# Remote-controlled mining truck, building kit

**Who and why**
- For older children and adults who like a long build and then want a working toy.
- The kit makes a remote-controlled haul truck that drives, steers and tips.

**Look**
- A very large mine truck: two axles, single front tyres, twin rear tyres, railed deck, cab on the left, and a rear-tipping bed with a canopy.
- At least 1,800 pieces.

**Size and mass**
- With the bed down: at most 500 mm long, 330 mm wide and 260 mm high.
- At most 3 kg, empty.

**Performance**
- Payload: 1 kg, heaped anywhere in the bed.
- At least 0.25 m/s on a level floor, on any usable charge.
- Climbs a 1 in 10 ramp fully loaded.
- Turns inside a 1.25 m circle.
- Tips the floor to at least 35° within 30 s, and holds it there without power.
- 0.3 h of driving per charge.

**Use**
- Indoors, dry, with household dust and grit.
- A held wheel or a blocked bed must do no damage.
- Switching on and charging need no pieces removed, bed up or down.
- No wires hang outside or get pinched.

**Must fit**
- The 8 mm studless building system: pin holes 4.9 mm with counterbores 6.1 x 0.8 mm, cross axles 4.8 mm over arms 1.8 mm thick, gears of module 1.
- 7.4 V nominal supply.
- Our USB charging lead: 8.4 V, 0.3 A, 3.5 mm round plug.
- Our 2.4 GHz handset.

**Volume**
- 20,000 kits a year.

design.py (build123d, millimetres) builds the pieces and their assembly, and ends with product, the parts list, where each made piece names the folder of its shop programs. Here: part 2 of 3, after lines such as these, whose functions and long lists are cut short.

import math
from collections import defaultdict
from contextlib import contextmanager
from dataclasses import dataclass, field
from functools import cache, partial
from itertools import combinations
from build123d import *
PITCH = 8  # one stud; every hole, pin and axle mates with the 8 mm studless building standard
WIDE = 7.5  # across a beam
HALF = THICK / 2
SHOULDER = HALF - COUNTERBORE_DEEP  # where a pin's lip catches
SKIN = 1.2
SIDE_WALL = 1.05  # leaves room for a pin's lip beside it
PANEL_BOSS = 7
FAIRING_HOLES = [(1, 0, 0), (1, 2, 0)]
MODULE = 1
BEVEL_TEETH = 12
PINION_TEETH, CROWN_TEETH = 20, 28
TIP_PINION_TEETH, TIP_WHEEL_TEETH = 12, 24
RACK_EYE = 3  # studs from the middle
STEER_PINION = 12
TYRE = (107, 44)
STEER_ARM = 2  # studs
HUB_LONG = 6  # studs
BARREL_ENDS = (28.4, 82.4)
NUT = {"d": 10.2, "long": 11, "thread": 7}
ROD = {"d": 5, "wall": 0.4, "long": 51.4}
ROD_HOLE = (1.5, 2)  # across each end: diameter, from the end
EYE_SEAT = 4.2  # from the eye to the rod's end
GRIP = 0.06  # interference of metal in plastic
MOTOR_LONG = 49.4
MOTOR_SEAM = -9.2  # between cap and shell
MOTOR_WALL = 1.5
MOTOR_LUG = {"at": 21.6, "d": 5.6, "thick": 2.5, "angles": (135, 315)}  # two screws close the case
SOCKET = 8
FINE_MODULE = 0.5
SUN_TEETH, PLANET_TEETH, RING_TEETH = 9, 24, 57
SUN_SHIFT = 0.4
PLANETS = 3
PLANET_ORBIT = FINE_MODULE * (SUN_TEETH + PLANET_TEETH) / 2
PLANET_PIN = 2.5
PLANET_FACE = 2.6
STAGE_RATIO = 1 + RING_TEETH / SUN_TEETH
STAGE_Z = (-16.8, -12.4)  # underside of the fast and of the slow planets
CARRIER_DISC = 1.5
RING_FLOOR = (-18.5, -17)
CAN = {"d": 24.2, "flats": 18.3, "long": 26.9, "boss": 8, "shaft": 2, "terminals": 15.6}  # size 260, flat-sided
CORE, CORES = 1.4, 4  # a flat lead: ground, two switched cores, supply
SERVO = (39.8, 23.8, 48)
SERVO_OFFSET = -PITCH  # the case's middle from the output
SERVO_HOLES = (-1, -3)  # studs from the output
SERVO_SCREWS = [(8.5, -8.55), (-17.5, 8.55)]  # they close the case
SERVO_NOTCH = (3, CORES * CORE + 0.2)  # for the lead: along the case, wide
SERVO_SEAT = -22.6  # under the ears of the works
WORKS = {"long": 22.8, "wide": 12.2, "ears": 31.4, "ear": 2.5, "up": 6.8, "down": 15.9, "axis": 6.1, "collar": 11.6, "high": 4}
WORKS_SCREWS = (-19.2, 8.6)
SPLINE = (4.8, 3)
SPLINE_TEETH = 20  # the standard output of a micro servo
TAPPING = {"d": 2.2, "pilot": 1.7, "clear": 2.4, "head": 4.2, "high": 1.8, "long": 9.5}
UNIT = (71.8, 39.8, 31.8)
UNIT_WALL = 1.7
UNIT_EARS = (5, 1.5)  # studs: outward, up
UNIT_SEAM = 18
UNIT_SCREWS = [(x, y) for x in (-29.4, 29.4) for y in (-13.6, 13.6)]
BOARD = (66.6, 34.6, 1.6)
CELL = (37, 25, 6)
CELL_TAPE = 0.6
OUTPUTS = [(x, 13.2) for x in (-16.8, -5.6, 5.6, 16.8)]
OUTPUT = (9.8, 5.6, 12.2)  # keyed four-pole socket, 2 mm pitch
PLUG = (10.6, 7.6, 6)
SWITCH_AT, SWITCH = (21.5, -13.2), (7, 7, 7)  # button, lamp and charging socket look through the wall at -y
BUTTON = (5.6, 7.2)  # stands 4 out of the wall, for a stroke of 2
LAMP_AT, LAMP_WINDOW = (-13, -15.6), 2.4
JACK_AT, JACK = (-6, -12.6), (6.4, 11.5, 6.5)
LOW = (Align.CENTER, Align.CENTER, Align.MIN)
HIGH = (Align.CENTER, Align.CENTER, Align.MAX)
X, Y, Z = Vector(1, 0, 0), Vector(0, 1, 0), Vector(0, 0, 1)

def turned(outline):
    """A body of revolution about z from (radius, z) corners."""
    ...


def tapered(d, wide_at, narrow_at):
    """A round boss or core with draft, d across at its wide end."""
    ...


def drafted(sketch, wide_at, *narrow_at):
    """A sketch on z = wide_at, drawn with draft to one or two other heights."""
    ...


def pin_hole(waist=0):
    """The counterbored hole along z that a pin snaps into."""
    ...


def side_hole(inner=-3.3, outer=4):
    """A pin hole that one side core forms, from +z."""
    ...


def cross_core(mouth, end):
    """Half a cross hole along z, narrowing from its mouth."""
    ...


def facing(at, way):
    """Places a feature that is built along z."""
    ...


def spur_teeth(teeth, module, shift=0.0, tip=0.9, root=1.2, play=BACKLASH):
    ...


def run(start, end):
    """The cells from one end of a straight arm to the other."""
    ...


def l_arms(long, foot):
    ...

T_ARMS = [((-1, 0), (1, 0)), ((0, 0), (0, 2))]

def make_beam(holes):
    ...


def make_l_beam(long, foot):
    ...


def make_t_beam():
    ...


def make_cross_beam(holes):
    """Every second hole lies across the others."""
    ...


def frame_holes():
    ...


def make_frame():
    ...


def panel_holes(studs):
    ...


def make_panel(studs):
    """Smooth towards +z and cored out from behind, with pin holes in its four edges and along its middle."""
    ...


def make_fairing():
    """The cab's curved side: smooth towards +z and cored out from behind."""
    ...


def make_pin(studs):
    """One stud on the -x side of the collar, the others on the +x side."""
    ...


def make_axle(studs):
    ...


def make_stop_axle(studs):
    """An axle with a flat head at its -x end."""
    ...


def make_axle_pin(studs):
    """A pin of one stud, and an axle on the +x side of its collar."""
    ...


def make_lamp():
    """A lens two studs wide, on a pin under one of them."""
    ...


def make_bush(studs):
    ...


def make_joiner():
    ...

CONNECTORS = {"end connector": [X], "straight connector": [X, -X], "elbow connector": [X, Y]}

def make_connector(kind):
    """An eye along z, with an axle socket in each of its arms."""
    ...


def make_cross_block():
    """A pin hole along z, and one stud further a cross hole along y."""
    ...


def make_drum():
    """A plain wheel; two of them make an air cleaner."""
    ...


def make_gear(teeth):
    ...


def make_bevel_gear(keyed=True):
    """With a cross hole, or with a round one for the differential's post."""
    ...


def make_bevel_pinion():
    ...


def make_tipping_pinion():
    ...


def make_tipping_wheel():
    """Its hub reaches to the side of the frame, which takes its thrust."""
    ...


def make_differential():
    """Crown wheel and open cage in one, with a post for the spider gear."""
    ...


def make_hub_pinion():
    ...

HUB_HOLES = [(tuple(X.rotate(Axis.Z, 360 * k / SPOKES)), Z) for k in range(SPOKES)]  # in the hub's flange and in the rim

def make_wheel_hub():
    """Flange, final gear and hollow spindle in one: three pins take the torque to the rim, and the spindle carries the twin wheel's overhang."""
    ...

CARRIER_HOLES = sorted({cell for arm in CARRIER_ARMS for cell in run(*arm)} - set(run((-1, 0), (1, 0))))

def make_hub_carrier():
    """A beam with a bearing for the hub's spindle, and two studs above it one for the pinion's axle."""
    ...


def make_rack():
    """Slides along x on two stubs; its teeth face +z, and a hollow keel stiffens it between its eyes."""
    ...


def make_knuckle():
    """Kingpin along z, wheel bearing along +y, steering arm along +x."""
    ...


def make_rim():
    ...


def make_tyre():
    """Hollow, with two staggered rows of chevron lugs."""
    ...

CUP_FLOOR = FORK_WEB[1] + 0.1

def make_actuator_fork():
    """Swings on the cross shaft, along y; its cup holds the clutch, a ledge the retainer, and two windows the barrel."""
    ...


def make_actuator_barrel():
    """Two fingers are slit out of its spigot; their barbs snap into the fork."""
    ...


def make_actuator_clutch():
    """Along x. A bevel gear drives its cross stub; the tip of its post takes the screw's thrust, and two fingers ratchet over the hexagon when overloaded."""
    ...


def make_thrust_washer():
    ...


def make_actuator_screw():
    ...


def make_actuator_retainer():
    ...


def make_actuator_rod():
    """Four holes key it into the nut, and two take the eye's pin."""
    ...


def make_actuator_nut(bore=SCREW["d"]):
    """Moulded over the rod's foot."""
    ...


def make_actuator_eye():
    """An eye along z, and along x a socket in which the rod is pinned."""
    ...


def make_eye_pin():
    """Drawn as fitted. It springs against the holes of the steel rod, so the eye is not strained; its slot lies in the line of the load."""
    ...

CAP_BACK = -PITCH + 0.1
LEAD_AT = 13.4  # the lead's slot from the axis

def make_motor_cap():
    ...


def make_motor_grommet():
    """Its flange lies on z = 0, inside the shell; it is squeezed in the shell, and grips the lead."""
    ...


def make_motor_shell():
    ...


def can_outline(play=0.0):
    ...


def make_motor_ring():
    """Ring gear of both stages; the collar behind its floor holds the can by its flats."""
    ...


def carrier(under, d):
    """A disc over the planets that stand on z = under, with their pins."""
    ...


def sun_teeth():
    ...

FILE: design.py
def make_motor_carrier():
    """Carrier of the fast stage, with the sun of the slow one; it runs on the tip of the motor's shaft."""
    with BuildPart() as part:
        add(carrier(STAGE_Z[0], 2 * PLANET_ORBIT + 5))
        extrude(Plane.XY.offset(STAGE_Z[1] - 0.2) * sun_teeth(), PLANET_FACE + 0.2)
        add(tapered(CAN["shaft"] + 0.2, STAGE_Z[0] + PLANET_FACE, STAGE_Z[1] - 0.5), mode=Mode.SUBTRACT)
    return part.part


def make_motor_output():
    """Carrier of the slow stage, with the cross socket that takes an axle."""
    disc = STAGE_Z[1] + PLANET_FACE + 0.15
    with BuildPart() as part:
        add(carrier(STAGE_Z[1], 2 * PLANET_ORBIT + 5))
        add(tapered(SOCKET, disc + CARRIER_DISC, -0.1))
        add(cross_core(-0.1, disc), mode=Mode.SUBTRACT)
    return part.part


def make_motor_planet():
    with BuildPart() as gear:
        extrude(spur_teeth(PLANET_TEETH, FINE_MODULE, -SUN_SHIFT, tip=0.85, root=1.1), PLANET_FACE)
        Cylinder(PLANET_PIN / 2 + 0.09, PLANET_FACE, align=LOW, mode=Mode.SUBTRACT)
    return gear.part


def make_motor_sun():
    with BuildPart() as gear:
        extrude(sun_teeth(), PLANET_FACE)
        Cylinder(CAN["shaft"] / 2 - 0.04, PLANET_FACE, align=LOW, mode=Mode.SUBTRACT)
    return gear.part


def make_can_motor():
    """Bought; its front lies on z = 0."""
    with BuildPart() as can:
        extrude(can_outline(), -CAN["long"])
        fillet(can.faces().sort_by(Axis.Z)[-1].edges(), 0.9)
        Cylinder(CAN["boss"] / 2, RING_FLOOR[1] - RING_FLOOR[0], align=LOW)
        Cylinder(CAN["shaft"] / 2 + 0.02, 8, mode=Mode.SUBTRACT)
        with Locations((0, 0, -CAN["long"])):
            Cylinder(CAN["boss"] / 2, 1.75, align=HIGH)  # rear bearing
            with GridLocations(CAN["terminals"], 1, 2, 1):
                Box(0.4, 2.4, 1.9, align=HIGH)  # terminals
    return can.part


def make_can_motor_shaft():
    """Its knurl, on which the sun is pressed, is drawn smooth"""
    with BuildPart() as shaft:
        with Locations((0, 0, -3.9)):
            Cylinder(CAN["shaft"] / 2, STAGE_Z[1] - 0.6 - RING_FLOOR[0] + 3.9, align=LOW)
        chamfer(shaft.edges().group_by(Axis.Z)[-1], 0.2)
    return shaft.part


# ================================================================ servo
def servo_outline(inset=0.0):
    with BuildSketch() as outline:
        with Locations((SERVO_OFFSET, 0)):
            RectangleRounded(SERVO[0] - 2 * inset, SERVO[1] - 2 * inset, 2.4 - inset)
    return outline.sketch


def servo_holes():
    return [((i, s, -0.5), s * Y) for i in SERVO_HOLES for s in (-1, 1)]


SERVO_SCREW_SEAT = CAP_BACK + 2.5


def make_servo_cap():
    bar = HALF + SHOULDER - 0.06
    under = -0.1 - SKIN
    with BuildPart() as cap:
        add(drafted(servo_outline(), under, CAP_BACK, -0.1))
        with BuildSketch(mode=Mode.PRIVATE) as hollow:
            add(servo_outline(SIDE_WALL))
            with Locations((SERVO_OFFSET + SERVO[0] / 2, 0)):
                Rectangle(4 * SKIN + 0.4, 4, mode=Mode.SUBTRACT)  # under the front tongue
            Rectangle(2 * SERVO[0], SERVO[1] - 2 * SKIN, mode=Mode.INTERSECT)
            with Locations([(i * PITCH - 0.5 * (i == min(SERVO_HOLES)), s * SERVO[1] / 2) for i in SERVO_HOLES for s in (-1, 1)]):
                Rectangle(PANEL_BOSS + 1.2, 2 * bar, mode=Mode.SUBTRACT)
            with Locations([(x + 1.6, math.copysign(SERVO[1] / 2, y)) for x, y in SERVO_SCREWS]):
                Rectangle(10.2, 2 * bar, mode=Mode.SUBTRACT)  # round the screws' wells
        add(drafted(hollow.sketch, CAP_BACK, under), mode=Mode.SUBTRACT)
        add(tapered(SOCKET + 2 * SKIN + 0.4, under, CAP_BACK))
        with BuildSketch(Plane.XY.offset(CAP_BACK)):  # tongues that locate it in the shell
            with Locations([(i * PITCH + 0.3, s * (SERVO[1] / 2 - 1.5 * SKIN - 0.06)) for i in SERVO_HOLES for s in (-1, 1)]):
                Rectangle(4, SKIN)
            with Locations([(SERVO_OFFSET + way * (SERVO[0] / 2 - 1.5 * SKIN - 0.06), y) for way, y in ((1, 0), (-1, PITCH - 1), (-1, 1 - PITCH))]):
                Rectangle(SKIN, 3)
        extrude(amount=-1.5, taper=2)
        add(tapered(SOCKET + 0.26, CAP_BACK, 0), mode=Mode.SUBTRACT)
        with Locations([facing(Vector(cell) * PITCH, way) for cell, way in servo_holes()]):
            add(side_hole(), mode=Mode.SUBTRACT)
        with Locations(SERVO_SCREWS):
            add(tapered(TAPPING["head"] + 0.4, 0, SERVO_SCREW_SEAT), mode=Mode.SUBTRACT)
            add(tapered(TAPPING["clear"] + 0.1, SERVO_SCREW_SEAT, CAP_BACK), mode=Mode.SUBTRACT)
    return cap.part


def servo_boss_core(more=0.0):
    """Hollows a screw's boss from behind."""
    return tapered(3.2 + more, 0.1 - SERVO[2], CAP_BACK - 9.4 + more)


def make_servo_shell():
    back = 0.1 - SERVO[2]
    with BuildPart() as shell:
        add(drafted(servo_outline(), CAP_BACK, back))
        with BuildSketch(mode=Mode.PRIVATE) as hollow:
            add(servo_outline(SKIN))
            with Locations([(x + 0.4, math.copysign(SERVO[1] / 2, y)) for x, y in SERVO_SCREWS]):
                RectangleRounded(5.2, 11, 1.6, mode=Mode.SUBTRACT)  # the screws' bosses, one with the wall
        add(drafted(hollow.sketch, CAP_BACK, back + SKIN), mode=Mode.SUBTRACT)
        with Locations([(x, 0) for x in WORKS_SCREWS]):
            add(tapered(5, back + SKIN, SERVO_SEAT))
            add(tapered(TAPPING["pilot"] + 0.1, SERVO_SEAT, SERVO_SEAT - 9), mode=Mode.SUBTRACT)
        with Locations(SERVO_SCREWS):
            add(tapered(TAPPING["pilot"] + 0.1, CAP_BACK, CAP_BACK - 8), mode=Mode.SUBTRACT)
            add(servo_boss_core(), mode=Mode.SUBTRACT)
        with BuildSketch(Plane.XY.offset(CAP_BACK)):
            with Locations((SERVO_NOTCH[0], SERVO[1] / 2)):
                Rectangle(SERVO_NOTCH[1], 4 * SKIN)  # the cap grips the lead here
        extrude(amount=-CORE, taper=2, mode=Mode.SUBTRACT)
    return shell.part


SPLINE_TOP = SERVO_SEAT + WORKS["up"] + WORKS["high"] + SPLINE[1]


def serration(d):
    with BuildSketch() as section:
        Polygon([(X * (d / 2 - 0.3 * (k % 2))).rotate(Axis.Z, 180 * k / SPLINE_TEETH) for k in range(2 * SPLINE_TEETH)], align=None)
    return section.sketch


def make_servo_socket():
    with BuildPart() as socket:
        add(tapered(SOCKET, CAP_BACK - 0.1, -0.1))
        add(tapered(SOCKET + 2, CAP_BACK - 0.1, SPLINE_TOP - SPLINE[1] + 0.3))
        add(cross_core(-0.1, -PITCH), mode=Mode.SUBTRACT)
        extrude(Plane.XY.offset(SPLINE_TOP) * serration(SPLINE[0] - GRIP), 0.3 - SPLINE[1], mode=Mode.SUBTRACT)
    return socket.part


def make_servo_works():
    """Bought: motor, metal gears, potentiometer and driver; the ears' underside lies on z = 0."""
    middle, top = WORKS["axis"] - WORKS["long"] / 2, WORKS["up"] + WORKS["high"]
    with BuildPart() as works:
        with Locations((middle, 0, -WORKS["down"])):
            Box(WORKS["long"], WORKS["wide"], WORKS["up"] + WORKS["down"], align=LOW)
        fillet(works.edges().filter_by(Axis.Z), 0.6)
        with BuildSketch():
            with Locations((middle, 0)):
                RectangleRounded(WORKS["ears"], WORKS["wide"], 1)
            with Locations([(x, 0) for x in WORKS_SCREWS]):
                Circle(TAPPING["clear"] / 2, mode=Mode.SUBTRACT)
        extrude(amount=WORKS["ear"])
        Cylinder(WORKS["collar"] / 2, top, align=LOW)
        with Locations((-6.6, 0)):
            Cylinder(2.8, top, align=LOW)  # cover of the idler gears
        with Locations((0, 0, top)):
            Hole(SPLINE[0] / 2 + 0.05, 2)
    return works.part


def make_servo_spline():
    with BuildPart() as spline:
        with Locations((0, 0, WORKS["up"] + WORKS["high"] - 1.95)):
            Cylinder(SPLINE[0] / 2, 2.05, align=LOW)
        extrude(Plane.XY.offset(SPLINE_TOP - SERVO_SEAT) * serration(SPLINE[0]), -SPLINE[1])
    return spline.part


def make_tapping_screw():
    r, long = TAPPING["d"] / 2, TAPPING["long"]
    with BuildPart() as screw:
        add(turned([(0, -long), (0.2, -long), (r, 1.76 - long), (r, 0), (TAPPING["head"] / 2, 0), (TAPPING["head"] / 2, 1.06), (1.4, TAPPING["high"]), (0, TAPPING["high"])]))
        with Locations((0, 0, TAPPING["high"])):
            Box(2.2, 0.5, 2, mode=Mode.SUBTRACT)
            Box(0.5, 2.2, 2, mode=Mode.SUBTRACT)
    return screw.part


# ================================================================ power unit
BOARD_TOP = UNIT_SEAM + BOARD[2]
EAR_Z = UNIT_EARS[1] * PITCH
EAR_HOLES = [(side * UNIT_EARS[0], y, UNIT_EARS[1]) for side in (-1, 1) for y in range(-2, 3)]


def unit_outline(inset=0.0):
    with BuildSketch() as outline:
        RectangleRounded(UNIT[0] - 2 * inset, UNIT[1] - 2 * inset, 3 - inset)
    return outline.sketch


def make_unit_base():
    """Tray for the cells, with posts for the board and a row of pin holes at each end."""
    with BuildPart() as base:
        add(drafted(unit_outline(), EAR_Z, 0, UNIT_SEAM))
        with BuildSketch(mode=Mode.PRIVATE) as ear:
            with Locations((UNIT_EARS[0] * PITCH - 1, 0)):
                RectangleRounded(WIDE + 2, UNIT[1] - 0.2, 2)
        with PolarLocations(0, 2):
            add(drafted(ear.sketch, EAR_Z, EAR_Z - HALF, EAR_Z + HALF))
        add(drafted(unit_outline(UNIT_WALL), UNIT_SEAM, UNIT_WALL), mode=Mode.SUBTRACT)
        with Locations(UNIT_SCREWS):
            add(tapered(5.2, UNIT_WALL, UNIT_SEAM))
            add(tapered(TAPPING["pilot"] + 0.1, UNIT_SEAM, UNIT_SEAM - 9), mode=Mode.SUBTRACT)
        with Locations([Vector(cell) * PITCH for cell in EAR_HOLES]):
            add(pin_hole(), mode=Mode.SUBTRACT)
    return base.part


LID_NOTCHES = [(JACK_AT[0], JACK[0] + 1, JACK[2] + 0.5), (LAMP_AT[0], LAMP_WINDOW, LAMP_WINDOW), (SWITCH_AT[0], BUTTON[0] + 0.8, (SWITCH[2] + BUTTON[0]) / 2 + 0.4)]  # x, wide, high over the board


def make_unit_lid():
    """Its four wells press the board on the base's posts."""
    top, under = UNIT[2], UNIT[2] - UNIT_WALL
    with BuildPart() as lid:
        add(drafted(unit_outline(0.15), UNIT_SEAM, top))
        add(drafted(unit_outline(UNIT_WALL), UNIT_SEAM, under), mode=Mode.SUBTRACT)
        with Locations(UNIT_SCREWS):
            add(tapered(TAPPING["head"] + 2.6, under, BOARD_TOP))
            add(tapered(TAPPING["head"] + 0.5, top, BOARD_TOP + UNIT_WALL), mode=Mode.SUBTRACT)
            add(tapered(TAPPING["clear"] + 0.1, BOARD_TOP + UNIT_WALL, BOARD_TOP), mode=Mode.SUBTRACT)
        with BuildSketch(Plane.XY.offset(top)):
            with Locations(OUTPUTS):
                Rectangle(OUTPUT[0] + 0.3, OUTPUT[1] + 0.3)
        extrude(amount=-UNIT_WALL, taper=1, mode=Mode.SUBTRACT)
        for x, wide, high in LID_NOTCHES:
            with BuildSketch(Plane.XY.offset(UNIT_SEAM)):
                with Locations((x, 1 - UNIT[1] / 2)):
                    Rectangle(wide, 4)
            extrude(amount=BOARD[2] + high, taper=1, mode=Mode.SUBTRACT)
    return lid.part


def make_control_board():
    with BuildPart() as board:
        with BuildSketch():
            Rectangle(*BOARD[:2])
            with Locations(UNIT_SCREWS):
                Circle(TAPPING["clear"] / 2, mode=Mode.SUBTRACT)
        extrude(amount=BOARD[2])
    return board.part


def make_cell():
    with BuildPart() as cell:
        Box(*CELL, align=LOW)
        fillet(cell.edges().filter_by(Axis.X), 1.8)
    return cell.part


def make_cell_tape():
    with BuildPart() as tape:
        Box(CELL[0] - 10, CELL[1] - 8, CELL_TAPE, align=LOW)
    return tape.part


def make_output_socket():
    with BuildPart() as socket:
        Box(*OUTPUT, align=LOW)
        with Locations((0, 0, OUTPUT[2])):
            Box(OUTPUT[0] - 1.6, OUTPUT[1] - 1.6, 6, align=HIGH, mode=Mode.SUBTRACT)
            with Locations((0, OUTPUT[1] / 2)):
                Box(2.2, 2, 6, align=HIGH, mode=Mode.SUBTRACT)  # keyway
    return socket.part


def make_plug():
    """Its shoulder lies on z = 0."""
    with BuildPart() as plug:
        Box(*PLUG, align=LOW)
        chamfer(plug.edges().group_by(Axis.Z)[-1], 0.6)
        Box(OUTPUT[0] - 1.6 + GRIP, OUTPUT[1] - 1.6 + GRIP, 6, align=HIGH)
        with Locations((0, OUTPUT[1] / 2 - 0.6)):
            Box(2, 1, 6, align=HIGH)  # key
    return plug.part


def make_power_switch():
    with BuildPart() as switch:
        Box(*SWITCH, align=LOW)
        with Locations(facing((0, -SWITCH[1] / 2, SWITCH[2] / 2), -Y)):
            Cylinder(BUTTON[0] / 2, BUTTON[1], align=LOW)
        chamfer(switch.edges().group_by(Axis.Y)[0], 0.5)
    return switch.part


def make_charging_socket():
    with BuildPart() as jack:
        Box(*JACK, align=LOW)
        with Locations(facing((0, -JACK[1] / 2, 3.6), -Y)):
            Cylinder(1.95, 8.5, align=HIGH, mode=Mode.SUBTRACT)
            Cylinder(0.65, 8.5, align=HIGH)  # centre pin
    return jack.part


# ================================================================ the kit: what each kind of piece offers to the others
ABS, ACETAL, STAINLESS = "ABS", "acetal (POM)", "stainless steel 304"
BLACK, WHITE, LIGHT, DARK, BLUE, RED, TAN, ORANGE, CLEAR = "Black", "White", "Light grey", "Dark grey", "Blue", "Red", "Tan", "Orange", "Clear"
FINISHES = {BLACK: "#17181a plastic", WHITE: "#f4f4f0 plastic", LIGHT: "#b4b7bb plastic", DARK: "#55585a plastic", BLUE: "#1a5cc0 plastic", RED: "#d01e1e plastic", TAN: "#d9c08c plastic", ORANGE: "#f0641e plastic", CLEAR: "clear"}
MIDDLE = (0, 0, 0)


@dataclass(eq=False)
class Kind:
    make: partial
    material: str = ABS
    holes: list = ()  # pin holes: (cell, axis)
    grips: list = ()  # cross holes: (cell, axis)
    pins: list = ()  # x of each stud of pin
    axle: list = ()  # x of each stud of axle
    words: dict = field(default_factory=dict)  # its finish if it comes in one only, and its name if it is bought


def along_z(cells):
    return [((x, y, 0), Z) for x, y in cells]


def arms_holes(arms):
    return along_z(sorted({cell for arm in arms for cell in run(*arm)}))


def bought(make, name, material, finish, grams, **words):
    return Kind(make, material, words={"bought": name, "finish": finish, "grams": grams, **words})


def own(make, material, finish, **mates):
    return Kind(make, material, words={"finish": FINISHES.get(finish, finish)}, **mates)


CAN_MOTOR = "brushed DC motor 260, 7.4 V 14000 rpm 2.4 A at stall, with knurled shaft and thermal fuse"
SERVO_WORKS = "micro servo, metal gears, 7.4 V 0.2 N m, with a driver that reads its position from two switched cores"
SOCKET_CELL = [((0, 0, -0.5), Z)]
KINDS = {
    **{f"beam {n}": Kind(partial(make_beam, n), holes=along_z(run((0, 0), (n - 1, 0)))) for n in (1, 2, 3, 4, 5, 6, 7, 9, 11, 13, 15)},
    **{f"cross beam {n}": Kind(partial(make_cross_beam, n), holes=[((k, 0, 0), Y if k % 2 else Z) for k in range(n)]) for n in (3, 5, 7, 9, 11, 15)},
    **{f"L beam {long}x{foot}": Kind(partial(make_l_beam, long, foot), holes=arms_holes(l_arms(long, foot))) for long, foot in ((4, 2), (5, 3))},
    **{f"panel {n}": Kind(partial(make_panel, n), holes=panel_holes(n)) for n in (3, 5)},
    **{f"axle {n}": Kind(partial(make_axle, n), ACETAL, axle=range(n)) for n in range(2, 17)},
    **{f"stop axle {n}": Kind(partial(make_stop_axle, n), ACETAL, axle=range(n)) for n in (5, 10)},
    **{f"axle pin {n}": Kind(partial(make_axle_pin, n), ACETAL, pins=[-0.5], axle=[k + 0.5 for k in range(n - 1)]) for n in (2, 3, 4)},
    **{kind: Kind(partial(make_connector, kind), holes=[(MIDDLE, Z)], grips=[(tuple(way), way) for way in ways]) for kind, ways in CONNECTORS.items()},
    **{f"gear {n}": Kind(partial(make_gear, n), ACETAL, grips=[(MIDDLE, Z)]) for n in (12, 24)},
    "T beam": Kind(make_t_beam, holes=arms_holes(T_ARMS)),
    "frame": Kind(make_frame, holes=frame_holes()),
    "fairing": Kind(make_fairing, holes=[(cell, Z) for cell in FAIRING_HOLES]),
    "pin": Kind(partial(make_pin, 2), ACETAL, pins=[-0.5, 0.5]),
    "long pin": Kind(partial(make_pin, 3), ACETAL, pins=[-0.5, 0.5, 1.5]),
    "drum": Kind(make_drum, grips=[(MIDDLE, Z)]),
    "lamp": Kind(make_lamp, "PC", pins=[-0.5]),
    "bush": Kind(partial(make_bush, 1), grips=[(MIDDLE, X)]),
    "half bush": Kind(partial(make_bush, 0.5), grips=[(MIDDLE, X)]),
    "joiner": Kind(make_joiner, grips=[((-0.5, 0, 0), X), ((0.5, 0, 0), X)]),
    "cross block": Kind(make_cross_block, holes=[(MIDDLE, Z)], grips=[((1, 0, 0), Y)]),
    "bevel gear": own(make_bevel_gear, ACETAL, TAN, grips=[((0, 0, 0.75), Z)]),
    "spider gear": own(partial(make_bevel_gear, keyed=False), ACETAL, TAN),
    "bevel pinion": own(make_bevel_pinion, ACETAL, TAN, grips=[((0, 0, 2), Z)]),
    "differential": own(make_differential, ACETAL, DARK),
    "hub pinion": own(make_hub_pinion, ACETAL, DARK, grips=[(MIDDLE, Z)]),
    "wheel hub": own(make_wheel_hub, ACETAL, BLACK, holes=HUB_HOLES, grips=[((0, 0, 1 - HUB_LONG), Z)]),
    "hub carrier": own(make_hub_carrier, ABS, DARK, holes=along_z(CARRIER_HOLES)),
    "tipping pinion": own(make_tipping_pinion, ACETAL, TAN, grips=[((0, 0, 2), Z)]),
    "tipping wheel": own(make_tipping_wheel, ACETAL, TAN, grips=[((0, 0, 1), Z)]),
    "rack": own(make_rack, ACETAL, BLACK),
    "knuckle": own(make_knuckle, ACETAL, DARK),
    "rim": own(make_rim, ABS, BLACK, holes=HUB_HOLES, grips=[(MIDDLE, Z)]),
    "tyre": own(make_tyre, "TPE", "black rubber"),
    "actuator fork": own(make_actuator_fork, ABS, LIGHT),
    "actuator barrel": own(make_actuator_barrel, ABS, "#858b92 plastic"),
    "actuator clutch": own(make_actuator_clutch, ACETAL, ORANGE),
    "actuator screw": own(make_actuator_screw, STAINLESS, "stainless steel"),
    "actuator retainer": own(make_actuator_retainer, ACETAL, WHITE),
    "actuator nut": own(make_actuator_nut, ACETAL, WHITE),
    "actuator rod": own(make_actuator_rod, STAINLESS, "stainless steel"),
    "actuator eye": own(make_actuator_eye, ABS, DARK),
    "thrust washer": bought(make_thrust_washer, "shim washer DIN 988 5 x 10 x 0.3", "steel", "steel", 0.14),
    "eye pin": bought(make_eye_pin, "slotted spring pin ISO 8752 1.5 x 8, heavy duty, 1.58 kN", "spring steel", "oiled spring steel", 0.066, flexible=True),
    "motor grommet": own(make_motor_grommet, "TPE", "black rubber"),
    "motor cap": own(make_motor_cap, ABS, DARK, holes=[((x, y, -0.5), Z) for x, y in ((2, 0), (0, 2), (-2, 0), (0, -2))]),
    "motor shell": own(make_motor_shell, ABS, BLACK),
    "motor ring": own(make_motor_ring, ACETAL, WHITE),
    "motor carrier": own(make_motor_carrier, ACETAL, WHITE),
    "motor output": own(make_motor_output, ACETAL, ORANGE, grips=SOCKET_CELL),
    "motor planet": own(make_motor_planet, ACETAL, WHITE),
    "motor sun": own(make_motor_sun, ACETAL, WHITE),
    "can motor": bought(make_can_motor, CAN_MOTOR, "steel", "zinc steel", 28),
    "can motor shaft": bought(make_can_motor_shaft, CAN_MOTOR, "steel", "steel", 0.25),
    "servo cap": own(make_servo_cap, ABS, DARK, holes=servo_holes()),
    "servo shell": own(make_servo_shell, ABS, BLACK),
    "servo socket": own(make_servo_socket, ACETAL, ORANGE, grips=SOCKET_CELL),
    "servo works": bought(make_servo_works, SERVO_WORKS, "PA6", "black plastic", 13),
    "servo spline": bought(make_servo_spline, SERVO_WORKS, "brass", "brass", 0.6),
    "unit base": own(make_unit_base, ABS, DARK, holes=[(cell, Z) for cell in EAR_HOLES]),
    "unit lid": own(make_unit_lid, ABS, WHITE),
    "control board": own(make_control_board, "FR4", "green"),
    "cell": bought(make_cell, "lithium polymer pouch cell 602535, 3.7 V 550 mAh 15 C, with protection circuit and thermistor", "aluminium", "aluminium", 13),
    "cell tape": bought(make_cell_tape, "double-sided foam tape 0.6 mm", "foam", "white", 0.1),
    "output socket": bought(make_output_socket, "keyed socket, 4 poles at 2 mm, 2 A", "PA6", "white plastic", 0.6),
    "plug": bought(make_plug, "keyed plug, 4 poles at 2 mm, 2 A, moulded on its lead", "PVC", "black plastic", 1),
    "power switch": bought(make_power_switch, "latching push switch 7 x 7, right-angle, 2 mm stroke, six pins, 30 V 0.1 A", "PA6", "red plastic", 1),
    "charging socket": bought(make_charging_socket, "DC socket 3.5 x 1.3, 12 V 1 A", "PA6", "black plastic", 1),
    "tapping screw": bought(make_tapping_screw, "pan head tapping screw ST2.2 x 9.5", "steel", "zinc steel", 0.3, threads=[{"male": True, "d": TAPPING["d"], "pitch": -0.8, "from": [0, 0, 0], "to": [0, 0, -TAPPING["long"]]}]),
}


@cache
def part(kind):
    return KINDS[kind].make()


@cache
def extent(kind):
    return part(kind).bounding_box()


def spot(point):
    """Equal for points that coincide."""
    return tuple(round(v + 0.013, 1) for v in point)


def parallel(a, b):
    return abs(a.dot(b)) > 0.999


def direction(plane, way):
    return plane.x_dir * way.X + plane.y_dir * way.Y + plane.z_dir * way.Z


def point(plane, cell):
    return plane.origin + direction(plane, Vector(cell) * PITCH)


def listed(vector):
    return [round(v, 4) + 0.0 for v in vector]


@dataclass(eq=False)
class Copy:
    piece: str
    kind: str
    name: str
    plane: Plane
    body: str

    def mates(self, cells):
        return [(point(self.plane, cell), direction(self.plane, axis)) for cell, axis in cells]

    def studs(self, xs):
        return [point(self.plane, (x, 0, 0)) for x in xs]

    @cache
    def reach(self, way):
        """How far it extends in a direction."""
        box, way = extent(self.kind), Vector(way)
        slopes = [way.dot(axis) for axis in (self.plane.x_dir, self.plane.y_dir, self.plane.z_dir)]
        return way.dot(self.plane.origin) + sum(max(slope * low, slope * high) for slope, low, high in zip(slopes, box.min, box.max))


@dataclass(eq=False)
class Step:
    """A piece, or a group built aside, that is pushed on from one side."""

    copies: list
    come: Vector
    then: tuple = None  # (studs, way): on its way out, it turns aside after so many studs
    wanted: dict = None  # spot: colour of each of its pins, where they show
    group: str = ""
    steps: list = ()
    pins: list = field(default_factory=list)  # they go in just before it


class Kit:
    """Places pieces on a grid of studs, pins each to those that it is pushed against, and keeps the order."""

    def __init__(self, grid):
        self.grid, self.side, self.body = grid, 1, "frame"
        self.steps, self.copies = [], defaultdict(list)
        self.joins, self.joints, self.couples, self.loops = [], [], [], []

    @contextmanager
    def using(self, **settings):
        before = {name: getattr(self, name) for name in settings}
        vars(self).update(settings)
        yield
        vars(self).update(before)

    def sides(self):
        """The right side, then its mirror image on the left."""
        for hand, side in HANDS.items():
            with self.using(side=side):
                yield hand

    def at(self, cell):
        return point(self.grid, (cell[0], cell[1] * self.side, cell[2]))

    def way(self, way):
        return direction(self.grid, Vector(way.X, way.Y * self.side, way.Z))

    def plane(self, cell, x, z):
        return Plane(self.at(cell), x_dir=self.way(x), z_dir=self.way(z))

    def copy(self, colour, kind, plane, body):
        piece = f"{colour} {kind}" if colour else kind.capitalize()
        self.copies[piece].append(Copy(piece, kind, f"{piece}-{len(self.copies[piece]) + 1}", plane, body))
        return self.copies[piece][-1]

    def step(self, copies, come, then=None, pins=(), blue=(), **group):
        wanted = {spot(self.at(cell)): colour for colour, cells in ((BLACK, pins), (BLUE, blue)) for cell in cells}
        self.steps.append(Step(copies, self.way(come), then and (then[0], self.way(then[1])), wanted, **group))

    def put(self, colour, kind, cell, x, z, come, **how):
        copy = self.copy(colour, kind, self.plane(cell, x, z), self.body)
        self.step([copy], come, **how)
        return copy

    @contextmanager
    def group(self, name, come, **how):
        steps = []
        with self.using(steps=steps):
            yield
        self.step([copy for step in steps for copy in step.copies], come, group=name, steps=steps, **how)

    def joint(self, name, on, cell, axis, type="hinge", **words):
        """A joint, and the body of the same name that it moves."""
        self.joints.append({"name": name, "type": type, "on": on, "moves": name, "at": listed(self.at(cell)), "axis": listed(direction(self.grid, axis)), **words})
        return name

    def couple(self, follower, driver, ratio, **words):
        self.couples.append({"follows": follower.body, "drive": driver.body, "ratio": round(ratio, 6), "between": [follower.name, driver.name], **words})

    def join(self, one, other, how):
        self.joins.append([one.name, other.name, how])

    def every(self):
        return [copy for copies in self.copies.values() for copy in copies]

    def places(self, piece):
        return [copy.plane.location for copy in self.copies[piece]]

    def contacts(self, steps):
        """For each two pieces that are pushed together: the step, and the middles of the holes that line up."""
        present = {}
        for step in steps:
            yield from self.contacts(step.steps)
            holes = [(copy, at, axis) for copy in step.copies for at, axis in copy.mates(KINDS[copy.kind].holes)]
            pairs = defaultdict(list)
            for copy, at, axis in holes:
                other, other_axis = present.get(spot(at - step.come * PITCH), (None, None))
                if other and other.body == copy.body and parallel(axis, step.come) and parallel(other_axis, step.come):
                    if not step.wanted or spot(at) in step.wanted:
                        pairs[copy, other].append(at)
            yield from ((step, copy.body, middles) for (copy, _), middles in pairs.items())
            present.update({spot(at): (copy, axis) for copy, at, axis in holes})

    def fit_pins(self):
        """Two pins far apart in each contact; where a hole is taken, a long pin goes on through the third piece."""
        taken = {spot(at): copy for copy in self.every() for at in copy.studs([*KINDS[copy.kind].pins, *(x + half for x in KINDS[copy.kind].axle for half in (0, 0.5))])}
        contacts, pins = list(self.contacts(self.steps)), []
        for turn in sorted(range(len(contacts)), key=lambda k: (not contacts[k][0].wanted, len(contacts[k][2]) > 2)):
            step, body, middles = contacts[turn]
            free, shared, need = [], [], len(middles) if step.wanted else 2
            for at in middles:
                outer, inner = taken.get(spot(at)), taken.get(spot(at - step.come * PITCH))
                if not outer and not inner:
                    free.append(at)
                elif outer is inner:
                    need -= 1
                elif not (outer and inner) and isinstance(outer or inner, list) and len(outer or inner) == 1:
                    shared.append(at)
            ends = list(max(combinations(free, 2), key=lambda two: round((two[0] - two[1]).length), default=free))
            shared = sorted(shared, key=lambda at: -round((at - (free or shared)[0]).length))
            for at in ((free if step.wanted else ends) + shared)[: max(need, 0)]:
                cells = (spot(at), spot(at - step.come * PITCH))
                pin = taken.get(cells[0]) or taken.get(cells[1]) or []
                if not pin:
                    pins.append(pin)
                pin.append((turn, step, body, at - step.come * PITCH / 2, step.wanted.get(cells[0])))
                taken.update(dict.fromkeys(cells, pin))
        for pin in pins:
            (_, step, body, collar, colour), *further = sorted(pin, key=lambda seam: seam[0])
            way = (further[0][3] - collar).normalized() if further else step.come
            colour = (further[0][4] or colour or BLUE) if further else colour or BLACK
            step.pins.append(self.copy(colour, "long pin" if further else "pin", Plane(collar, x_dir=way, z_dir=way.cross(Y if abs(way.Y) < 0.5 else Z)), body))

    def find_joins(self):
        """A pin's ends snap into their holes and a long pin's middle is pressed in; an axle is gripped by each cross hole."""
        holes = {spot(at): copy for copy in self.every() for at, _ in copy.mates(KINDS[copy.kind].holes)}
        grips = [(copy, tuple(at)) for copy in self.every() for at, _ in copy.mates(KINDS[copy.kind].grips)]
        for shaft in self.every():
            kind = KINDS[shaft.kind]
            for x, at in zip(kind.pins, shaft.studs(kind.pins)):
                self.join(shaft, holes[spot(at)], "snap" if x in (kind.pins[0], kind.pins[-1]) else "press")
            if kind.axle:
                start, end = (tuple(at) for at in shaft.studs((kind.axle[0] - 0.45, kind.axle[-1] + 0.45)))
                for copy in dict.fromkeys(copy for copy, at in grips if math.dist(start, at) + math.dist(at, end) < math.dist(start, end) + 0.001):
                    self.join(shaft, copy, "press")

    def order(self, steps):
        order, present = [], []
        for step in steps:
            if step.group:
                order.append({"group": step.group, "steps": self.order(step.steps)})
            for copies in filter(None, (step.pins, step.copies)):
                order.append({"put": [f"@{step.group}"] if step.group and copies is step.copies else [copy.name for copy in copies]})
                if present:
                    last = step.then[1] if step.then else step.come
                    clear = max(copy.reach(tuple(last)) for copy in present) + max(copy.reach(tuple(-last)) for copy in copies)
                    travel = math.ceil(max(clear, 0)) + 2 * PITCH
                    order[-1].update({"path": [listed(step.come * step.then[0] * PITCH), listed(last * travel)]} if step.then else {"from": listed(last), "travel": travel})
            present += step.copies
        return order

    def pieces(self):
        pieces = {}
        for piece, (first, *_) in self.copies.items():
            kind = KINDS[first.kind]
            words = kind.words or {"finish": FINISHES[piece.removesuffix(f" {first.kind}")]}
            pieces[piece] = {**({} if "bought" in words else {"folder": first.kind.lower().replace(" ", "_")}), "material": kind.material, **words}
        return pieces

    def bodies(self):
        return {body: [copy.name for copy in self.every() if copy.body == body] for body in ("frame", *(joint["moves"] for joint in self.joints))}


# ================================================================ the truck, in studs: x to the rear from the front axle, y outward, z up from the axles
AFT, FORE, OUT, IN, UP, DOWN = X, -X, Y, -Y, Z, -Z
HANDS = {"right": 1, "left": -1}
WHEELBASE = 23
KINGPIN = 11
FRONT_WHEEL = 14
REAR_WHEELS = (10, 16)
STEERED = 8
LOCK = 29  # degrees each way; the rack's shoulders stop the knuckles at 28
RACK = -STEER_ARM
RACK_SHIFT = RACK * math.sin(math.radians(STEERED))
RACK_TRAVEL = 7.5  # mm each way, to its shoulders
SERVO_FACE = -3.5
GEARBOX = 2
PROP_SHAFT = 2  # and the differential, over the rear axle
DRIVE_MOTORS = (3, 5)  # outward, up
CROSS_SHAFT = (13, -1)  # aft, up
ACTUATORS = 6
ACTUATOR_SWING = (-3, 9)  # degrees; the bed holds the barrels between 0 and 7.5
FORK_SWING = -0.16  # degrees a mm of stroke, taken as constant
BEVEL_PLAY = 1.2  # degrees: the actuators' gears stand at one side of their backlash
NOSE = -11
DECK = 11
RAIL = DECK + 3
CAB_ROOF = 17
WING_POSTS = (-4, -1, 2, 5)
STAIR = ((2, 9), (-4, 1))  # its two pins: across, up
LADDER_TOP = (-8, 9)
LADDER_LEAN = 2 * math.degrees(math.atan(1 / 8))  # brings a second hole onto the grid
RAIL_SLOPE = 2 * math.degrees(math.atan(1 / 10))  # likewise
RAIL_HINGE = (16, 0, 2)  # on the sloping rails
BED_HINGE, BED_EYE = (17, 0, -3), (11, 0, -2)  # from the foot of the headboard
FLOOR = -1
FLOOR_PANELS = (5, 16, 27)
SIDE_RIBS = {5: 9, 13: 7, 18: 7}  # where each stands, and its holes
CANOPY_PIVOT = (-1, 0, 13)
CANOPY_RISE = math.degrees(math.asin(1 / 4))  # set by struts of five holes
CANOPY_PANELS = -8
TIPPED, FULL_TIP = 36, 52


def tilted(grid, cell, angle, own_cell=MIDDLE):
    """A grid turned about y, its rear rising, with own_cell on a cell of another."""
    turned_grid = Plane(point(grid, cell), x_dir=grid.x_dir.rotate(Axis.Y, -angle), z_dir=grid.z_dir.rotate(Axis.Y, -angle))
    return Plane(point(turned_grid, -Vector(own_cell)), x_dir=turned_grid.x_dir, z_dir=turned_grid.z_dir)


def on_grid(grid, other, cell):
    """Where a cell of another grid lies on this one."""
    return tuple(grid.to_local_coords(point(other, cell)) / PITCH)

def steered(side):
    """The grid of a front wheel, turned about its kingpin."""
    about = Plane(point(GROUND, (0, side * KINGPIN, 0)), x_dir=X.rotate(Axis.Z, STEERED), z_dir=Z)
    return Plane(point(about, (0, -side * KINGPIN, 0)), x_dir=about.x_dir, z_dir=Z)


def bed_grid(tipped):
    return tilted(RAILS, RAIL_HINGE, -tipped, BED_HINGE)


def actuator_line(tipped):
    """From the cross shaft to the rod's eye."""
    return point(bed_grid(tipped), BED_EYE) - point(GROUND, (CROSS_SHAFT[0], 0, CROSS_SHAFT[1]))


GROUND = Plane((0, 0, TYRE[0] / 2))
RAILS = tilted(GROUND, (12, 0, PROP_SHAFT), RAIL_SLOPE)
BED = bed_grid(TIPPED)
CANOPY = tilted(BED, CANOPY_PIVOT, -CANOPY_RISE)
LADDER = tilted(GROUND, (LADDER_TOP[0], 0, LADDER_TOP[1]), -LADDER_LEAN)
kit = Kit(GROUND)


# ---------------------------------------------------------------- one call for each sort of piece; come is the side it is pushed on from
def heading(start, end):
    return (Vector(end) - Vector(start)).normalized()


def span(start, end):
    return round(math.dist(start, end)) + 1


def moved(cell, way, studs=1):
    return tuple(Vector(cell) + way * studs)


def square_to(way):
    return Z if abs(way.Z) < 0.01 else X if abs(way.X) < 0.01 else Y


def clocked(axis, angle):
    return square_to(axis).rotate(Axis(MIDDLE, axis), angle)


def beam(colour, start, end=None, come=OUT, **how):
    end = end or start
    return kit.put(colour, f"beam {span(start, end)}", start, heading(start, end) if start != end else square_to(come), come, come, **how)


def cross_beam(colour, start, end, end_holes, come=OUT, **how):
    return kit.put(colour, f"cross beam {span(start, end)}", start, heading(start, end), end_holes, come, **how)


def l_beam(colour, corner, end, toe, come=OUT, **how):
    long, foot = heading(corner, end), heading(corner, toe)
    return kit.put(colour, f"L beam {span(corner, end)}x{span(corner, toe)}", corner, long, long.cross(foot) * kit.side, come, **how)


def t_beam(colour, middle, bar, stem, come=OUT, **how):
    return kit.put(colour, "T beam", middle, bar, bar.cross(stem) * kit.side, come, **how)


def panel(colour, studs, middle, along, smooth, come=OUT, **how):
    return kit.put(colour, f"panel {studs}", middle, along, smooth, come, **how)


def frame(middle, come):
    return kit.put(LIGHT, "frame", middle, AFT, UP, come)


def axle(colour, start, end, come, up=None, kind="axle", **how):
    along = heading(start, end)
    return kit.put(colour, f"{kind} {span(start, end)}", start, along, up or square_to(along), come, **how)


def pin(colour, start, end, come, kind="", up=None, **how):
    """Its collar lies half a stud from start; kind "axle" has an axle beyond the collar."""
    along, studs = heading(start, end), span(start, end)
    kind = f"axle pin {studs}" if kind else "long pin" if studs > 2 else "pin"
    return kit.put(colour, kind, moved(start, along, 0.5), along, up or square_to(along), come, **how)


def bush(colour, cell, come, up=None, kind="bush", **how):
    return kit.put(colour, kind, cell, come, up or square_to(come), come, **how)


def gear(colour, teeth, cell, come, up=None, **how):
    return kit.put(colour, f"gear {teeth}", cell, up or square_to(come), come, come, **how)


def connector(colour, cell, eye, sockets, come, **how):
    kind = "end" if len(sockets) == 1 else "straight" if parallel(*sockets) else "elbow"
    return kit.put(colour, f"{kind} connector", cell, sockets[0], sockets[0].cross(sockets[1]) * kit.side if kind == "elbow" else eye, come, **how)


def rod(colour, start, end, eye, sleeves=()):
    """An axle with an eye on each end; sleeves are joiners so many studs along it."""
    along, long = heading(start, end), math.dist(start, end)
    first = moved(start, along, 1 + long % 1 / 2)
    connector(colour, start, eye, [along], along)
    axle(colour, first, moved(first, along, int(long) - 2), along, eye)
    for studs in sleeves:
        bush(colour, moved(start, along, studs), along, eye, "joiner")
    connector(colour, end, eye, [-along], along)


def inside(kind, at=MIDDLE, turn=0, come=Z, **how):
    """A piece of a unit that the factory closes; at is in millimetres."""
    return kit.put("", kind, tuple(Vector(at) / PITCH), X.rotate(Axis.Z, turn), Z, come, **how)


def unit(*kinds_and_bodies, at, turn=0):
    """The fixed and the moving part of something bought, which go in together."""
    parts = [kit.copy("", kind, kit.plane(tuple(Vector(at) / PITCH), X.rotate(Axis.Z, angle), Z), body) for (kind, body), angle in zip(kinds_and_bodies, (0, turn))]
    kit.step(parts, Z)
    return [copy.name for copy in parts]


# ---------------------------------------------------------------- units that the factory closes
def gearmotor(name, face, up, output, come=FORE):
    """Two planetary stages on a can motor, driving aft; the lead leaves on the side of up."""
    with kit.group(name, come), kit.using(grid=kit.plane(face, up.cross(AFT), AFT)):
        rotor, fast = (kit.joint(f"{name} {piece}", "frame", MIDDLE, Z) for piece in ("rotor", "carrier"))
        shell = inside("motor shell")
        kit.join(inside("motor grommet", (0, LEAD_AT, 0.1 - MOTOR_LONG + MOTOR_WALL)), shell, "press")
        can = unit(("can motor", "frame"), ("can motor shaft", rotor), at=(0, 0, RING_FLOOR[0]))
        inside("motor ring")
        with kit.using(body=rotor):
            sun = inside("motor sun", (0, 0, STAGE_Z[0]))
        kit.joins.append([can[1], sun.name, "press"])
        for under, kind, body in zip(STAGE_Z, ("motor carrier", "motor output"), (fast, output)):
            planets = []
            for k in range(PLANETS):
                at = (X * PLANET_ORBIT).rotate(Axis.Z, 360 * k / PLANETS) + Z * under
                with kit.using(body=kit.joint(f"{body} planet {k + 1}", body, tuple(at / PITCH), Z)):
                    planets.append(inside("motor planet", at, 180 / PLANET_TEETH))
            with kit.using(body=body):
                plate = inside(kind)
            kit.couples.append({"follows": sun.body, "drive": body, "ratio": round(STAGE_RATIO, 6), "between": [sun.name, planets[0].name], "planet": True})
            kit.couples += [{"follows": planet.body, "drive": body, "ratio": -RING_TEETH / PLANET_TEETH, "between": [planet.name, sun.name], "planet": True} for planet in planets]
            sun = plate
        inside("motor cap")
        for angle in MOTOR_LUG["angles"]:
            at = (X * MOTOR_LUG["at"]).rotate(Axis.Z, angle) + Z * (MOTOR_SEAM - MOTOR_LUG["thick"])
            kit.put("", "tapping screw", tuple(at / PITCH), X, -Z, -Z)
    return can


def servo(output, turn):
    with kit.group("servo", FORE), kit.using(grid=kit.plane((SERVO_FACE, 0, 1), UP, AFT)):
        inside("servo shell")
        works = unit(("servo works", "frame"), ("servo spline", output), at=(0, 0, SERVO_SEAT), turn=turn)
        for x in WORKS_SCREWS:
            inside("tapping screw", (x, 0, SERVO_SEAT + WORKS["ear"]))
        with kit.using(body=output):
            kit.joins.append([works[1], inside("servo socket", turn=turn).name, "press"])
        inside("servo cap")
        for at in SERVO_SCREWS:
            inside("tapping screw", (*at, SERVO_SCREW_SEAT))
    return works


POWER_UNIT = Plane(point(GROUND, (WHEELBASE + 6, 0, 1 - UNIT_EARS[1])), x_dir=Y)  # at the tail, where a hand reaches its button and socket with the bed down; with it fully up, room for the plug is to be tested


def power_unit():
    with kit.group("power unit", UP), kit.using(grid=POWER_UNIT):
        below = inside("unit base")
        for layer in range(2):
            under = UNIT_WALL + layer * (CELL_TAPE + CELL[2])
            tape = inside("cell tape", (0, 0, under))
            kit.join(tape, below, "glue")
            below = inside("cell", (0, 0, under + CELL_TAPE))
            kit.join(below, tape, "glue")
        board = inside("control board", (0, 0, UNIT_SEAM))
        *sockets, _, _ = fitted = [inside(kind, (*at, BOARD_TOP)) for kind, at in [*(("output socket", at) for at in OUTPUTS), ("power switch", SWITCH_AT), ("charging socket", JACK_AT)]]
        for copy in fitted:
            kit.join(copy, board, "solder")
        inside("unit lid")
        for at in UNIT_SCREWS:
            inside("tapping screw", (*at, BOARD_TOP + UNIT_WALL))
    with kit.using(grid=POWER_UNIT):
        for socket, at in zip(sockets, OUTPUTS):
            kit.join(inside("plug", (*at, BOARD_TOP + OUTPUT[2])), socket, "press")


BEVEL_GAP = 180 / BEVEL_TEETH  # turns a gap of a bevel gear to its mate's tooth
SHAFT_CLOCK = 180 / TIP_WHEEL_TEETH  # likewise, for the cross shaft


def actuator(hand):
    """Returns the gear that drives it from the cross shaft, the gear on its screw, its screw and its nut."""
    line, name = actuator_line(TIPPED), f"{hand} actuator"
    grid = Plane(point(GROUND, (CROSS_SHAFT[0], HANDS[hand] * ACTUATORS, CROSS_SHAFT[1])), x_dir=Y.cross(line), z_dir=line)
    lean = math.degrees(math.atan2(line.X, line.Z))
    rod_foot = line.length - EYE_SEAT - ROD["long"]
    stroke = [round(actuator_line(angle).length - line.length, 2) for angle in (0, FULL_TIP)]
    with kit.group(name, OUT * HANDS[hand]), kit.using(grid=grid):
        barrel = kit.joint(f"{name} pivot", "frame", MIDDLE, Y, range=list(ACTUATOR_SWING))
        spindle = kit.joint(f"{name} screw", barrel, MIDDLE, Z)
        slide = kit.joint(name, barrel, (0, 0, BARREL_ENDS[1] / PITCH), Z, "slide", range=stroke)
        with kit.using(body=barrel):
            fork = inside("actuator fork")
            inside("thrust washer", (0, 0, CUP_FLOOR))
        with kit.using(body=spindle):
            turn = lean - SHAFT_CLOCK + BEVEL_GAP + BEVEL_PLAY
            clutch = kit.put("", "actuator clutch", MIDDLE, Z, X.rotate(Axis.Z, turn), Z)
            driven = inside("bevel gear", turn=turn, come=-Z)
            screw = inside("actuator screw", turn=turn)
            kit.join(clutch, driven, "press")
            kit.join(screw, clutch, "press")  # the fingers hold the hexagon only until they ratchet
        with kit.using(body=barrel):
            inside("actuator retainer")
        with kit.using(body=slide), kit.group(f"{name} rod", Z):
            rod = inside("actuator rod", (0, 0, rod_foot))
            nut = inside("actuator nut", (0, 0, rod_foot - NUT["thread"]), come=-Z)  # it is not pushed on, but moulded there
            kit.join(nut, rod, "overmould")
        with kit.using(body=barrel):
            kit.join(inside("actuator barrel"), fork, "snap")
        with kit.using(body=slide):
            eye = kit.put("", "actuator eye", (0, 0, line.length / PITCH), -Z, Y, Z)
            cross_pin = kit.put("", "eye pin", (0, 0, (line.length - EYE_SEAT - ROD_HOLE[1]) / PITCH), X, Y, Y)
            for pinned in (rod, eye):
                kit.join(cross_pin, pinned, "press")
        with kit.using(body="cross shaft"):
            driver = kit.put("", "bevel gear", MIDDLE, Z.rotate(Axis.Y, SHAFT_CLOCK - lean), Y, -Z)
        with kit.using(grid=GROUND, side=HANDS[hand]):  # its end lies between the cheeks, and bears the cross shaft in the line of the thrust
            t_beam(DARK, (CROSS_SHAFT[0] - 2, ACTUATORS, CROSS_SHAFT[1]), UP, AFT, FORE)
    kit.loops.append({"between": [slide, "bed"], "at": listed(grid.origin + line), "axis": listed(Y)})
    return driver, driven, screw, nut


# ---------------------------------------------------------------- chassis
def rear_axle():
    """The differential in its frame, over the axle line, and the bevel pinion on the end of the propeller shaft."""
    centre = (WHEELBASE, 0, PROP_SHAFT)
    cage = kit.joint("differential", "frame", centre, Y)
    frame(centre, UP)
    with kit.using(body=kit.joint("propeller shaft", "frame", moved(centre, FORE, 3), X)):
        axle(LIGHT, moved(centre, FORE, 7), moved(centre, FORE, 2), FORE)
        pinion = kit.put("", "bevel pinion", centre, UP, FORE, AFT, then=(1.2, UP))
        bush(LIGHT, moved(centre, FORE, 4), FORE)
    with kit.group("differential", AFT, then=(0.65, UP)):
        with kit.using(body=cage):
            crown = kit.put("", "differential", centre, UP, OUT, UP)
        with kit.using(body=kit.joint("spider gear", cage, centre, Z)):
            spider = kit.put("", "spider gear", centre, clocked(UP, BEVEL_GAP), DOWN, UP)
        bevels = {}
        for hand in kit.sides():
            with kit.using(body=kit.joint(f"{hand} half shaft", "frame", moved(centre, OUT, 2), Y)):
                bevels[hand] = kit.put("", "bevel gear", centre, UP, OUT, UP)
    for hand in kit.sides():
        with kit.using(body=bevels[hand].body):
            axle(BLACK, moved(centre, OUT), moved(centre, OUT, REAR_WHEELS[0] - 2), OUT)
    kit.couple(pinion, crown, CROWN_TEETH / PINION_TEETH)
    for follower, driver, ratio, side_gear in ((crown, bevels["left"], 1, "left"), (spider, crown, 0, "left"), (bevels["right"], crown, 1, "right")):
        kit.couples.append({"follows": follower.body, "drive": driver.body, "ratio": ratio, "between": [spider.name, bevels[side_gear].name], "planet": True})
    for aft in (WHEELBASE - 3, WHEELBASE + 3):  # they lie on the hub carriers, and bring them the truck's weight
        beam(DARK, (aft, -7, 1), (aft, 7, 1), DOWN)
    for _ in kit.sides():
        beam(DARK, (WHEELBASE - 2, 2, 1), (WHEELBASE + 2, 2, 1), DOWN)
        for way in (-1, 1):
            cross_beam(DARK, (WHEELBASE + way, 2, 0), (WHEELBASE + 3 * way, 2, 0), UP, DOWN)


def tipping_gears():
    """The third motor turns the cross shaft."""
    aft, up = CROSS_SHAFT
    apex, clock = (aft, 0, up), clocked(OUT, SHAFT_CLOCK)
    with kit.group("tipping gears", FORE):
        frame(apex, UP)
        t_beam(DARK, moved(apex, AFT, 4), OUT, UP, AFT)
        beam(DARK, (aft - 4, -2, up), (aft - 4, 2, up), FORE)
        with kit.using(body=kit.joint("tipping shaft", "frame", moved(apex, FORE, 3), X)):
            axle(LIGHT, moved(apex, FORE, 5), moved(apex, FORE), FORE)
            driver = kit.put("", "tipping pinion", apex, UP, FORE, AFT, then=(2.1, UP))
        can = gearmotor("tipping motor", moved(apex, FORE, 4.5), OUT, driver.body)
        with kit.using(body=kit.joint("cross shaft", "frame", apex, Y)):
            driven = kit.put("", "tipping wheel", apex, clock, OUT, AFT, then=(0.7, UP))
            axle(BLACK, moved(apex, IN, 7.5), moved(apex, OUT, 7.5), IN, clock)
    kit.couple(driver, driven, TIP_WHEEL_TEETH / TIP_PINION_TEETH)
    return can


def propeller_shaft():
    """It runs straight through two frames, from the gearbox to a joiner on the pinion's axle."""
    joint = WHEELBASE - 7.5
    frame((14, 0, PROP_SHAFT), FORE)
    with kit.using(body="propeller shaft"):
        bush(LIGHT, (joint, 0, PROP_SHAFT), FORE, kind="joiner", then=(1.2, UP))
        axle(LIGHT, (GEARBOX, 0, PROP_SHAFT), (joint - 0.5, 0, PROP_SHAFT), FORE)
        bush(LIGHT, (10, 0, PROP_SHAFT), FORE)
    frame((6, 0, PROP_SHAFT), FORE)
    for _ in kit.sides():
        for start, end in ((3, 13), (15, 25)):
            beam(DARK, (start, 2, PROP_SHAFT + 1), (end, 2, PROP_SHAFT + 1), UP)
        beam(DARK, (GEARBOX + 2, 1, PROP_SHAFT), (GEARBOX + 2, 1, DRIVE_MOTORS[1]), AFT, then=(1.2, UP))  # ties the lay shaft's bearing to this shaft's, so that their gears stay in mesh


def frame_rails():
    for hand in kit.sides():
        beam(DARK, (4, 3, 2), (6, 3, 2))
        beam(DARK, (7, 3, 2), (21, 3, 2))
        l_beam(DARK, (22, 3, 2), (25, 3, 2), (22, 3, 3))
        with kit.group(f"{hand} lower rail", OUT):
            beam(DARK, (11, 3, 0), (25, 3, 0))
            with kit.using(body=kit.joint(f"{hand} rear wheels", "frame", (WHEELBASE, REAR_WHEELS[0] - 3, 0), Y)):  # its head keeps the twin wheel on
                axle(BLACK, (WHEELBASE, 3, 0), (WHEELBASE, REAR_WHEELS[0] + 2, 0), IN, kind="stop axle")
        beam(DARK, (4, 3, -1), (18, 3, -1))
        for aft, low, high in ((4, -2, 8), (5, -2, 8), (6, -2, 8), (8, -2, 2), (18, -1, 0), (22, 0, 2), (24, 0, 2), (25, 0, 2)):
            beam(DARK, (aft, 4, low), (aft, 4, high))
        l_beam(DARK, (14, 4, -1), (17, 4, -1), (14, 4, 0))  # ties the lower rails, and takes the actuators' thrust to the rear axle


def shaft_hangers():
    """The cross shaft has a bearing beside each fork and one inside it; both hang on a member that lies across the lower rails."""
    aft, up = CROSS_SHAFT[0] - 2, CROSS_SHAFT[1]
    for _ in kit.sides():
        t_beam(DARK, (aft, 4, up), UP, AFT, pins=[(aft, 4, up), (aft + 1, 4, up)])
        cross_beam(DARK, (aft, 5, up - 1), (aft, 5, up + 3), OUT)
    beam(DARK, (aft + 1, -5, 1), (aft + 1, 5, 1), AFT, then=(1.2, OUT))


def final_drives():
    """Two hub carriers on each end of the axle housing, and the pinion that drives the hub; returns the pinions."""
    pinions = {}
    for hand in kit.sides():
        with kit.using(body=f"{hand} half shaft"):
            bush(LIGHT, (WHEELBASE, 4, PROP_SHAFT), OUT)
        beam(DARK, (WHEELBASE - 3, 4, 0), (WHEELBASE - 2, 4, 0))
        beam(DARK, (WHEELBASE - 3, 5, 0), (WHEELBASE - 1, 5, 0))
        cross_beam(DARK, (WHEELBASE + 1, 5, 0), (WHEELBASE + 7, 5, 0), OUT)  # carries the power unit
        for way in (-1, 1):
            beam(DARK, (WHEELBASE + way, 5, 1), (WHEELBASE + way, 5, PROP_SHAFT))
        for out, pinned in ((6, ((3, 0), (1, 2))), (7, ((2, 0), (1, 1)))):
            kit.put("", "hub carrier", (WHEELBASE, out, 0), AFT * kit.side, IN, OUT, pins=[(WHEELBASE + way * aft, out, up) for aft, up in pinned for way in (-1, 1)])
        with kit.using(body=f"{hand} half shaft"):
            pinions[hand] = kit.put("", "hub pinion", (WHEELBASE, REAR_WHEELS[0] - 2, PROP_SHAFT), UP, OUT, OUT)
    return pinions


def portal():
    """Carries the rear of the deck, with a brace under each wing."""
    under = DECK - 1
    for hand in kit.sides():
        for aft in (4, 6):
            beam(DARK, (aft, 5, 1), (aft, 5, 9))
        cross_beam(DARK, (6, 6, 0), (6, 6, under), AFT)
        beam(LIGHT, (5, 6, 6), (5, 6, 8), FORE)
        beam(LIGHT, (5, 1, under), (5, 13, under), FORE)
        cross_beam(RED, (GEARBOX + 2, 6, 1), (GEARBOX + 2, 6, 7), AFT)
        beam(LIGHT, (6, 7, under), (6, 15, under), AFT)
        with kit.group(f"{hand} brace", AFT):
            rod(LIGHT, (7, 6, 4), (7, 14, under), AFT)
    beam(DARK, (6, -5, under), (6, 5, under), AFT)


def sloping_rails():
    """Four rows that rise to the bed's hinge; the bed comes to rest on the top one."""
    with kit.using(grid=RAILS):
        for hand in kit.sides():
            with kit.group(f"{hand} sloping rail", OUT):
                beam(DARK, (2, 4, 2), (RAIL_HINGE[0], 4, 2))
                l_beam(DARK, (0, 3, 2), (3, 3, 2), (0, 3, 1), IN)
                l_beam(DARK, (5, 3, 2), (9, 3, 2), (5, 3, 0), IN)
                l_beam(DARK, (13, 3, 2), (13, 3, -1), (14, 3, 2), IN)
                beam(DARK, (-3, 4, 2), (1, 4, 2))
                beam(DARK, (-2, 4, 1), (12, 4, 1), pins=[(0, 4, 1)], blue=[(5, 4, 1)])
                beam(DARK, (13, 4, 1), (RAIL_HINGE[0], 4, 1))
                beam(DARK, (0, 4, 0), (14, 4, 0))
                beam(DARK, (2, 4, -1), (14, 4, -1))
                beam(DARK, (14, 3, -1), (14, 3, 1), IN)
                beam(DARK, (7, 3, 0), (7, 3, 1), IN)
                l_beam(RED, (-3, 5, 2), (1, 5, 2), (-3, 5, 4))
                l_beam(RED, (-3, 6, 3), (0, 6, 3), (-3, 6, 2))
                beam(RED, (-2, 7, 3), (-1, 7, 3))


def gearbox_back():
    """Returns the gear on the propeller shaft."""
    beam(DARK, (GEARBOX + 1, -6, DRIVE_MOTORS[1]), (GEARBOX + 1, 6, DRIVE_MOTORS[1]), FORE)
    for _ in kit.sides():
        beam(DARK, (GEARBOX + 1, 6, 1), come=FORE)
        cross_beam(RED, (GEARBOX, 6, 1), (GEARBOX, 6, 7), AFT, FORE)
    with kit.using(body="propeller shaft"):
        return gear(DARK, 24, (GEARBOX, 0, PROP_SHAFT), FORE)


def gearbox(driven):
    """Each drive motor's gear meets the lay gear, and that the propeller shaft's."""
    out, up = DRIVE_MOTORS
    for name, across, front, clock in (("lay shaft", 0, 1, 180 / 24), *((f"{hand} motor shaft", side * out, 0, 0) for hand, side in HANDS.items())):
        with kit.using(body=kit.joint(name, "frame", (GEARBOX + 1, across, up), X)):
            axle(LIGHT, (front, across, up), (GEARBOX + 1, across, up), FORE, clocked(AFT, clock))
            wheel = gear(DARK, 24, (GEARBOX, across, up), FORE, clocked(AFT, clock))
        kit.couple(wheel, driven, -1)
        driven = driven if across else wheel
    for colour, high, wide in ((DARK, up - 2, 6), (DARK, up, 5), (LIGHT, up + 2, 6)):
        beam(colour, (GEARBOX - 1, -wide, high), (GEARBOX - 1, wide, high), FORE)


def either_way(travel, stands_at):
    return [round(way * travel - stands_at, 2) for way in (-1, 1)]


def steering():
    """The servo turns a pinion on the rack, whose stubs slide in the two guides."""
    pitch_radius = MODULE * STEER_PINION / 2
    turn, full = (math.degrees(mm / pitch_radius) for mm in (RACK_SHIFT * PITCH, RACK_TRAVEL - 0.01))
    clock = clocked(AFT, turn)
    shaft = kit.joint("steering", "frame", (SERVO_FACE - 0.5, 0, 1), X, range=either_way(full, turn))
    beam(DARK, (-9, 5, 0), (5, 5, 0))
    with kit.group("servo in its brackets", IN):
        works = servo(shaft, turn)
        for _ in kit.sides():
            for out in (2, 3, 4):
                l_beam(DARK, (SERVO_FACE - 0.5, out, -2), (SERVO_FACE - 4.5, out, -2), (SERVO_FACE - 0.5, out, 0))
        with kit.using(body=shaft):
            axle(LIGHT, (RACK - 2, 0, 1), (RACK + 1, 0, 1), AFT, clock)
            bush(LIGHT, (RACK - 1, 0, 1), AFT, clock)
    with kit.using(body=kit.joint("rack", "frame", (RACK, 5, 0), Y, "slide", range=either_way(RACK_TRAVEL, RACK_SHIFT * PITCH))):
        rack = kit.put("", "rack", (RACK, RACK_SHIFT, 0), OUT, UP, IN)
    beam(DARK, (-9, -5, 0), (5, -5, 0), IN)
    with kit.using(body=shaft):
        kit.couple(rack, gear(BLACK, STEER_PINION, (RACK, 0, 1), AFT, clock, then=(2.2, UP)), math.radians(pitch_radius))
    cross_beam(DARK, (RACK + 1, -1, 1), (RACK + 1, 1, 1), UP, AFT, then=(1.2, UP))  # the pinion's outer bearing
    l_beam(DARK, (0, -1, 0), (0, 2, 0), (RACK + 1, -1, 0), DOWN)
    return works


def front_axle():
    for _ in kit.sides():
        cross_beam(DARK, (0, 6, 0), (4, 6, 0), UP)
    for way in (UP, DOWN):
        beam(DARK, (0, -7, way.Z), (0, 7, way.Z), way)
    l_beam(DARK, (0, 1, 2), (0, -2, 2), (RACK + 1, 1, 2), UP)
    for hand in kit.sides():
        cross_beam(DARK, (0, 3, -2), (0, KINGPIN, -2), UP, DOWN)
        with kit.using(grid=steered(kit.side), body=kit.joint(f"{hand} knuckle", "frame", (0, KINGPIN, 2), Z, range=either_way(LOCK, STEERED))):
            kit.put("", "knuckle", (0, KINGPIN, 0), FORE, DOWN * kit.side, UP)
        cross_beam(DARK, (0, 3, 2), (0, KINGPIN, 2), UP, UP)
        shift = RACK_SHIFT * kit.side
        eyes = (RACK, RACK_EYE + shift, 0), (RACK * math.cos(math.radians(STEERED)), KINGPIN + shift, 0)
        with kit.using(body=kit.joint(f"{hand} track rod", "rack", eyes[0], Z, range=[-5, 5])):  # free to turn, but the linkage uses under 2 degrees
            with kit.group(f"{hand} track rod", DOWN):
                beam(BLACK, *(moved(eye, DOWN) for eye in eyes), UP)
                for eye in eyes:
                    pin(TAN, moved(eye, DOWN), moved(eye, UP), UP, "axle")
            for eye in eyes:
                bush(LIGHT, moved(eye, UP), UP)
        kit.loops.append({"between": [f"{hand} track rod", f"{hand} knuckle"], "at": listed(kit.at(eyes[1])), "axis": listed(Z)})


def kingpin_ties():
    """Uprights from the upper to the lower arm: a wheel's load shears their pins, and pulls none out."""
    for _ in kit.sides():
        for out in (4, 8):
            beam(DARK, (1, out, -2), (1, out, 2), AFT, then=(1.2, DOWN))
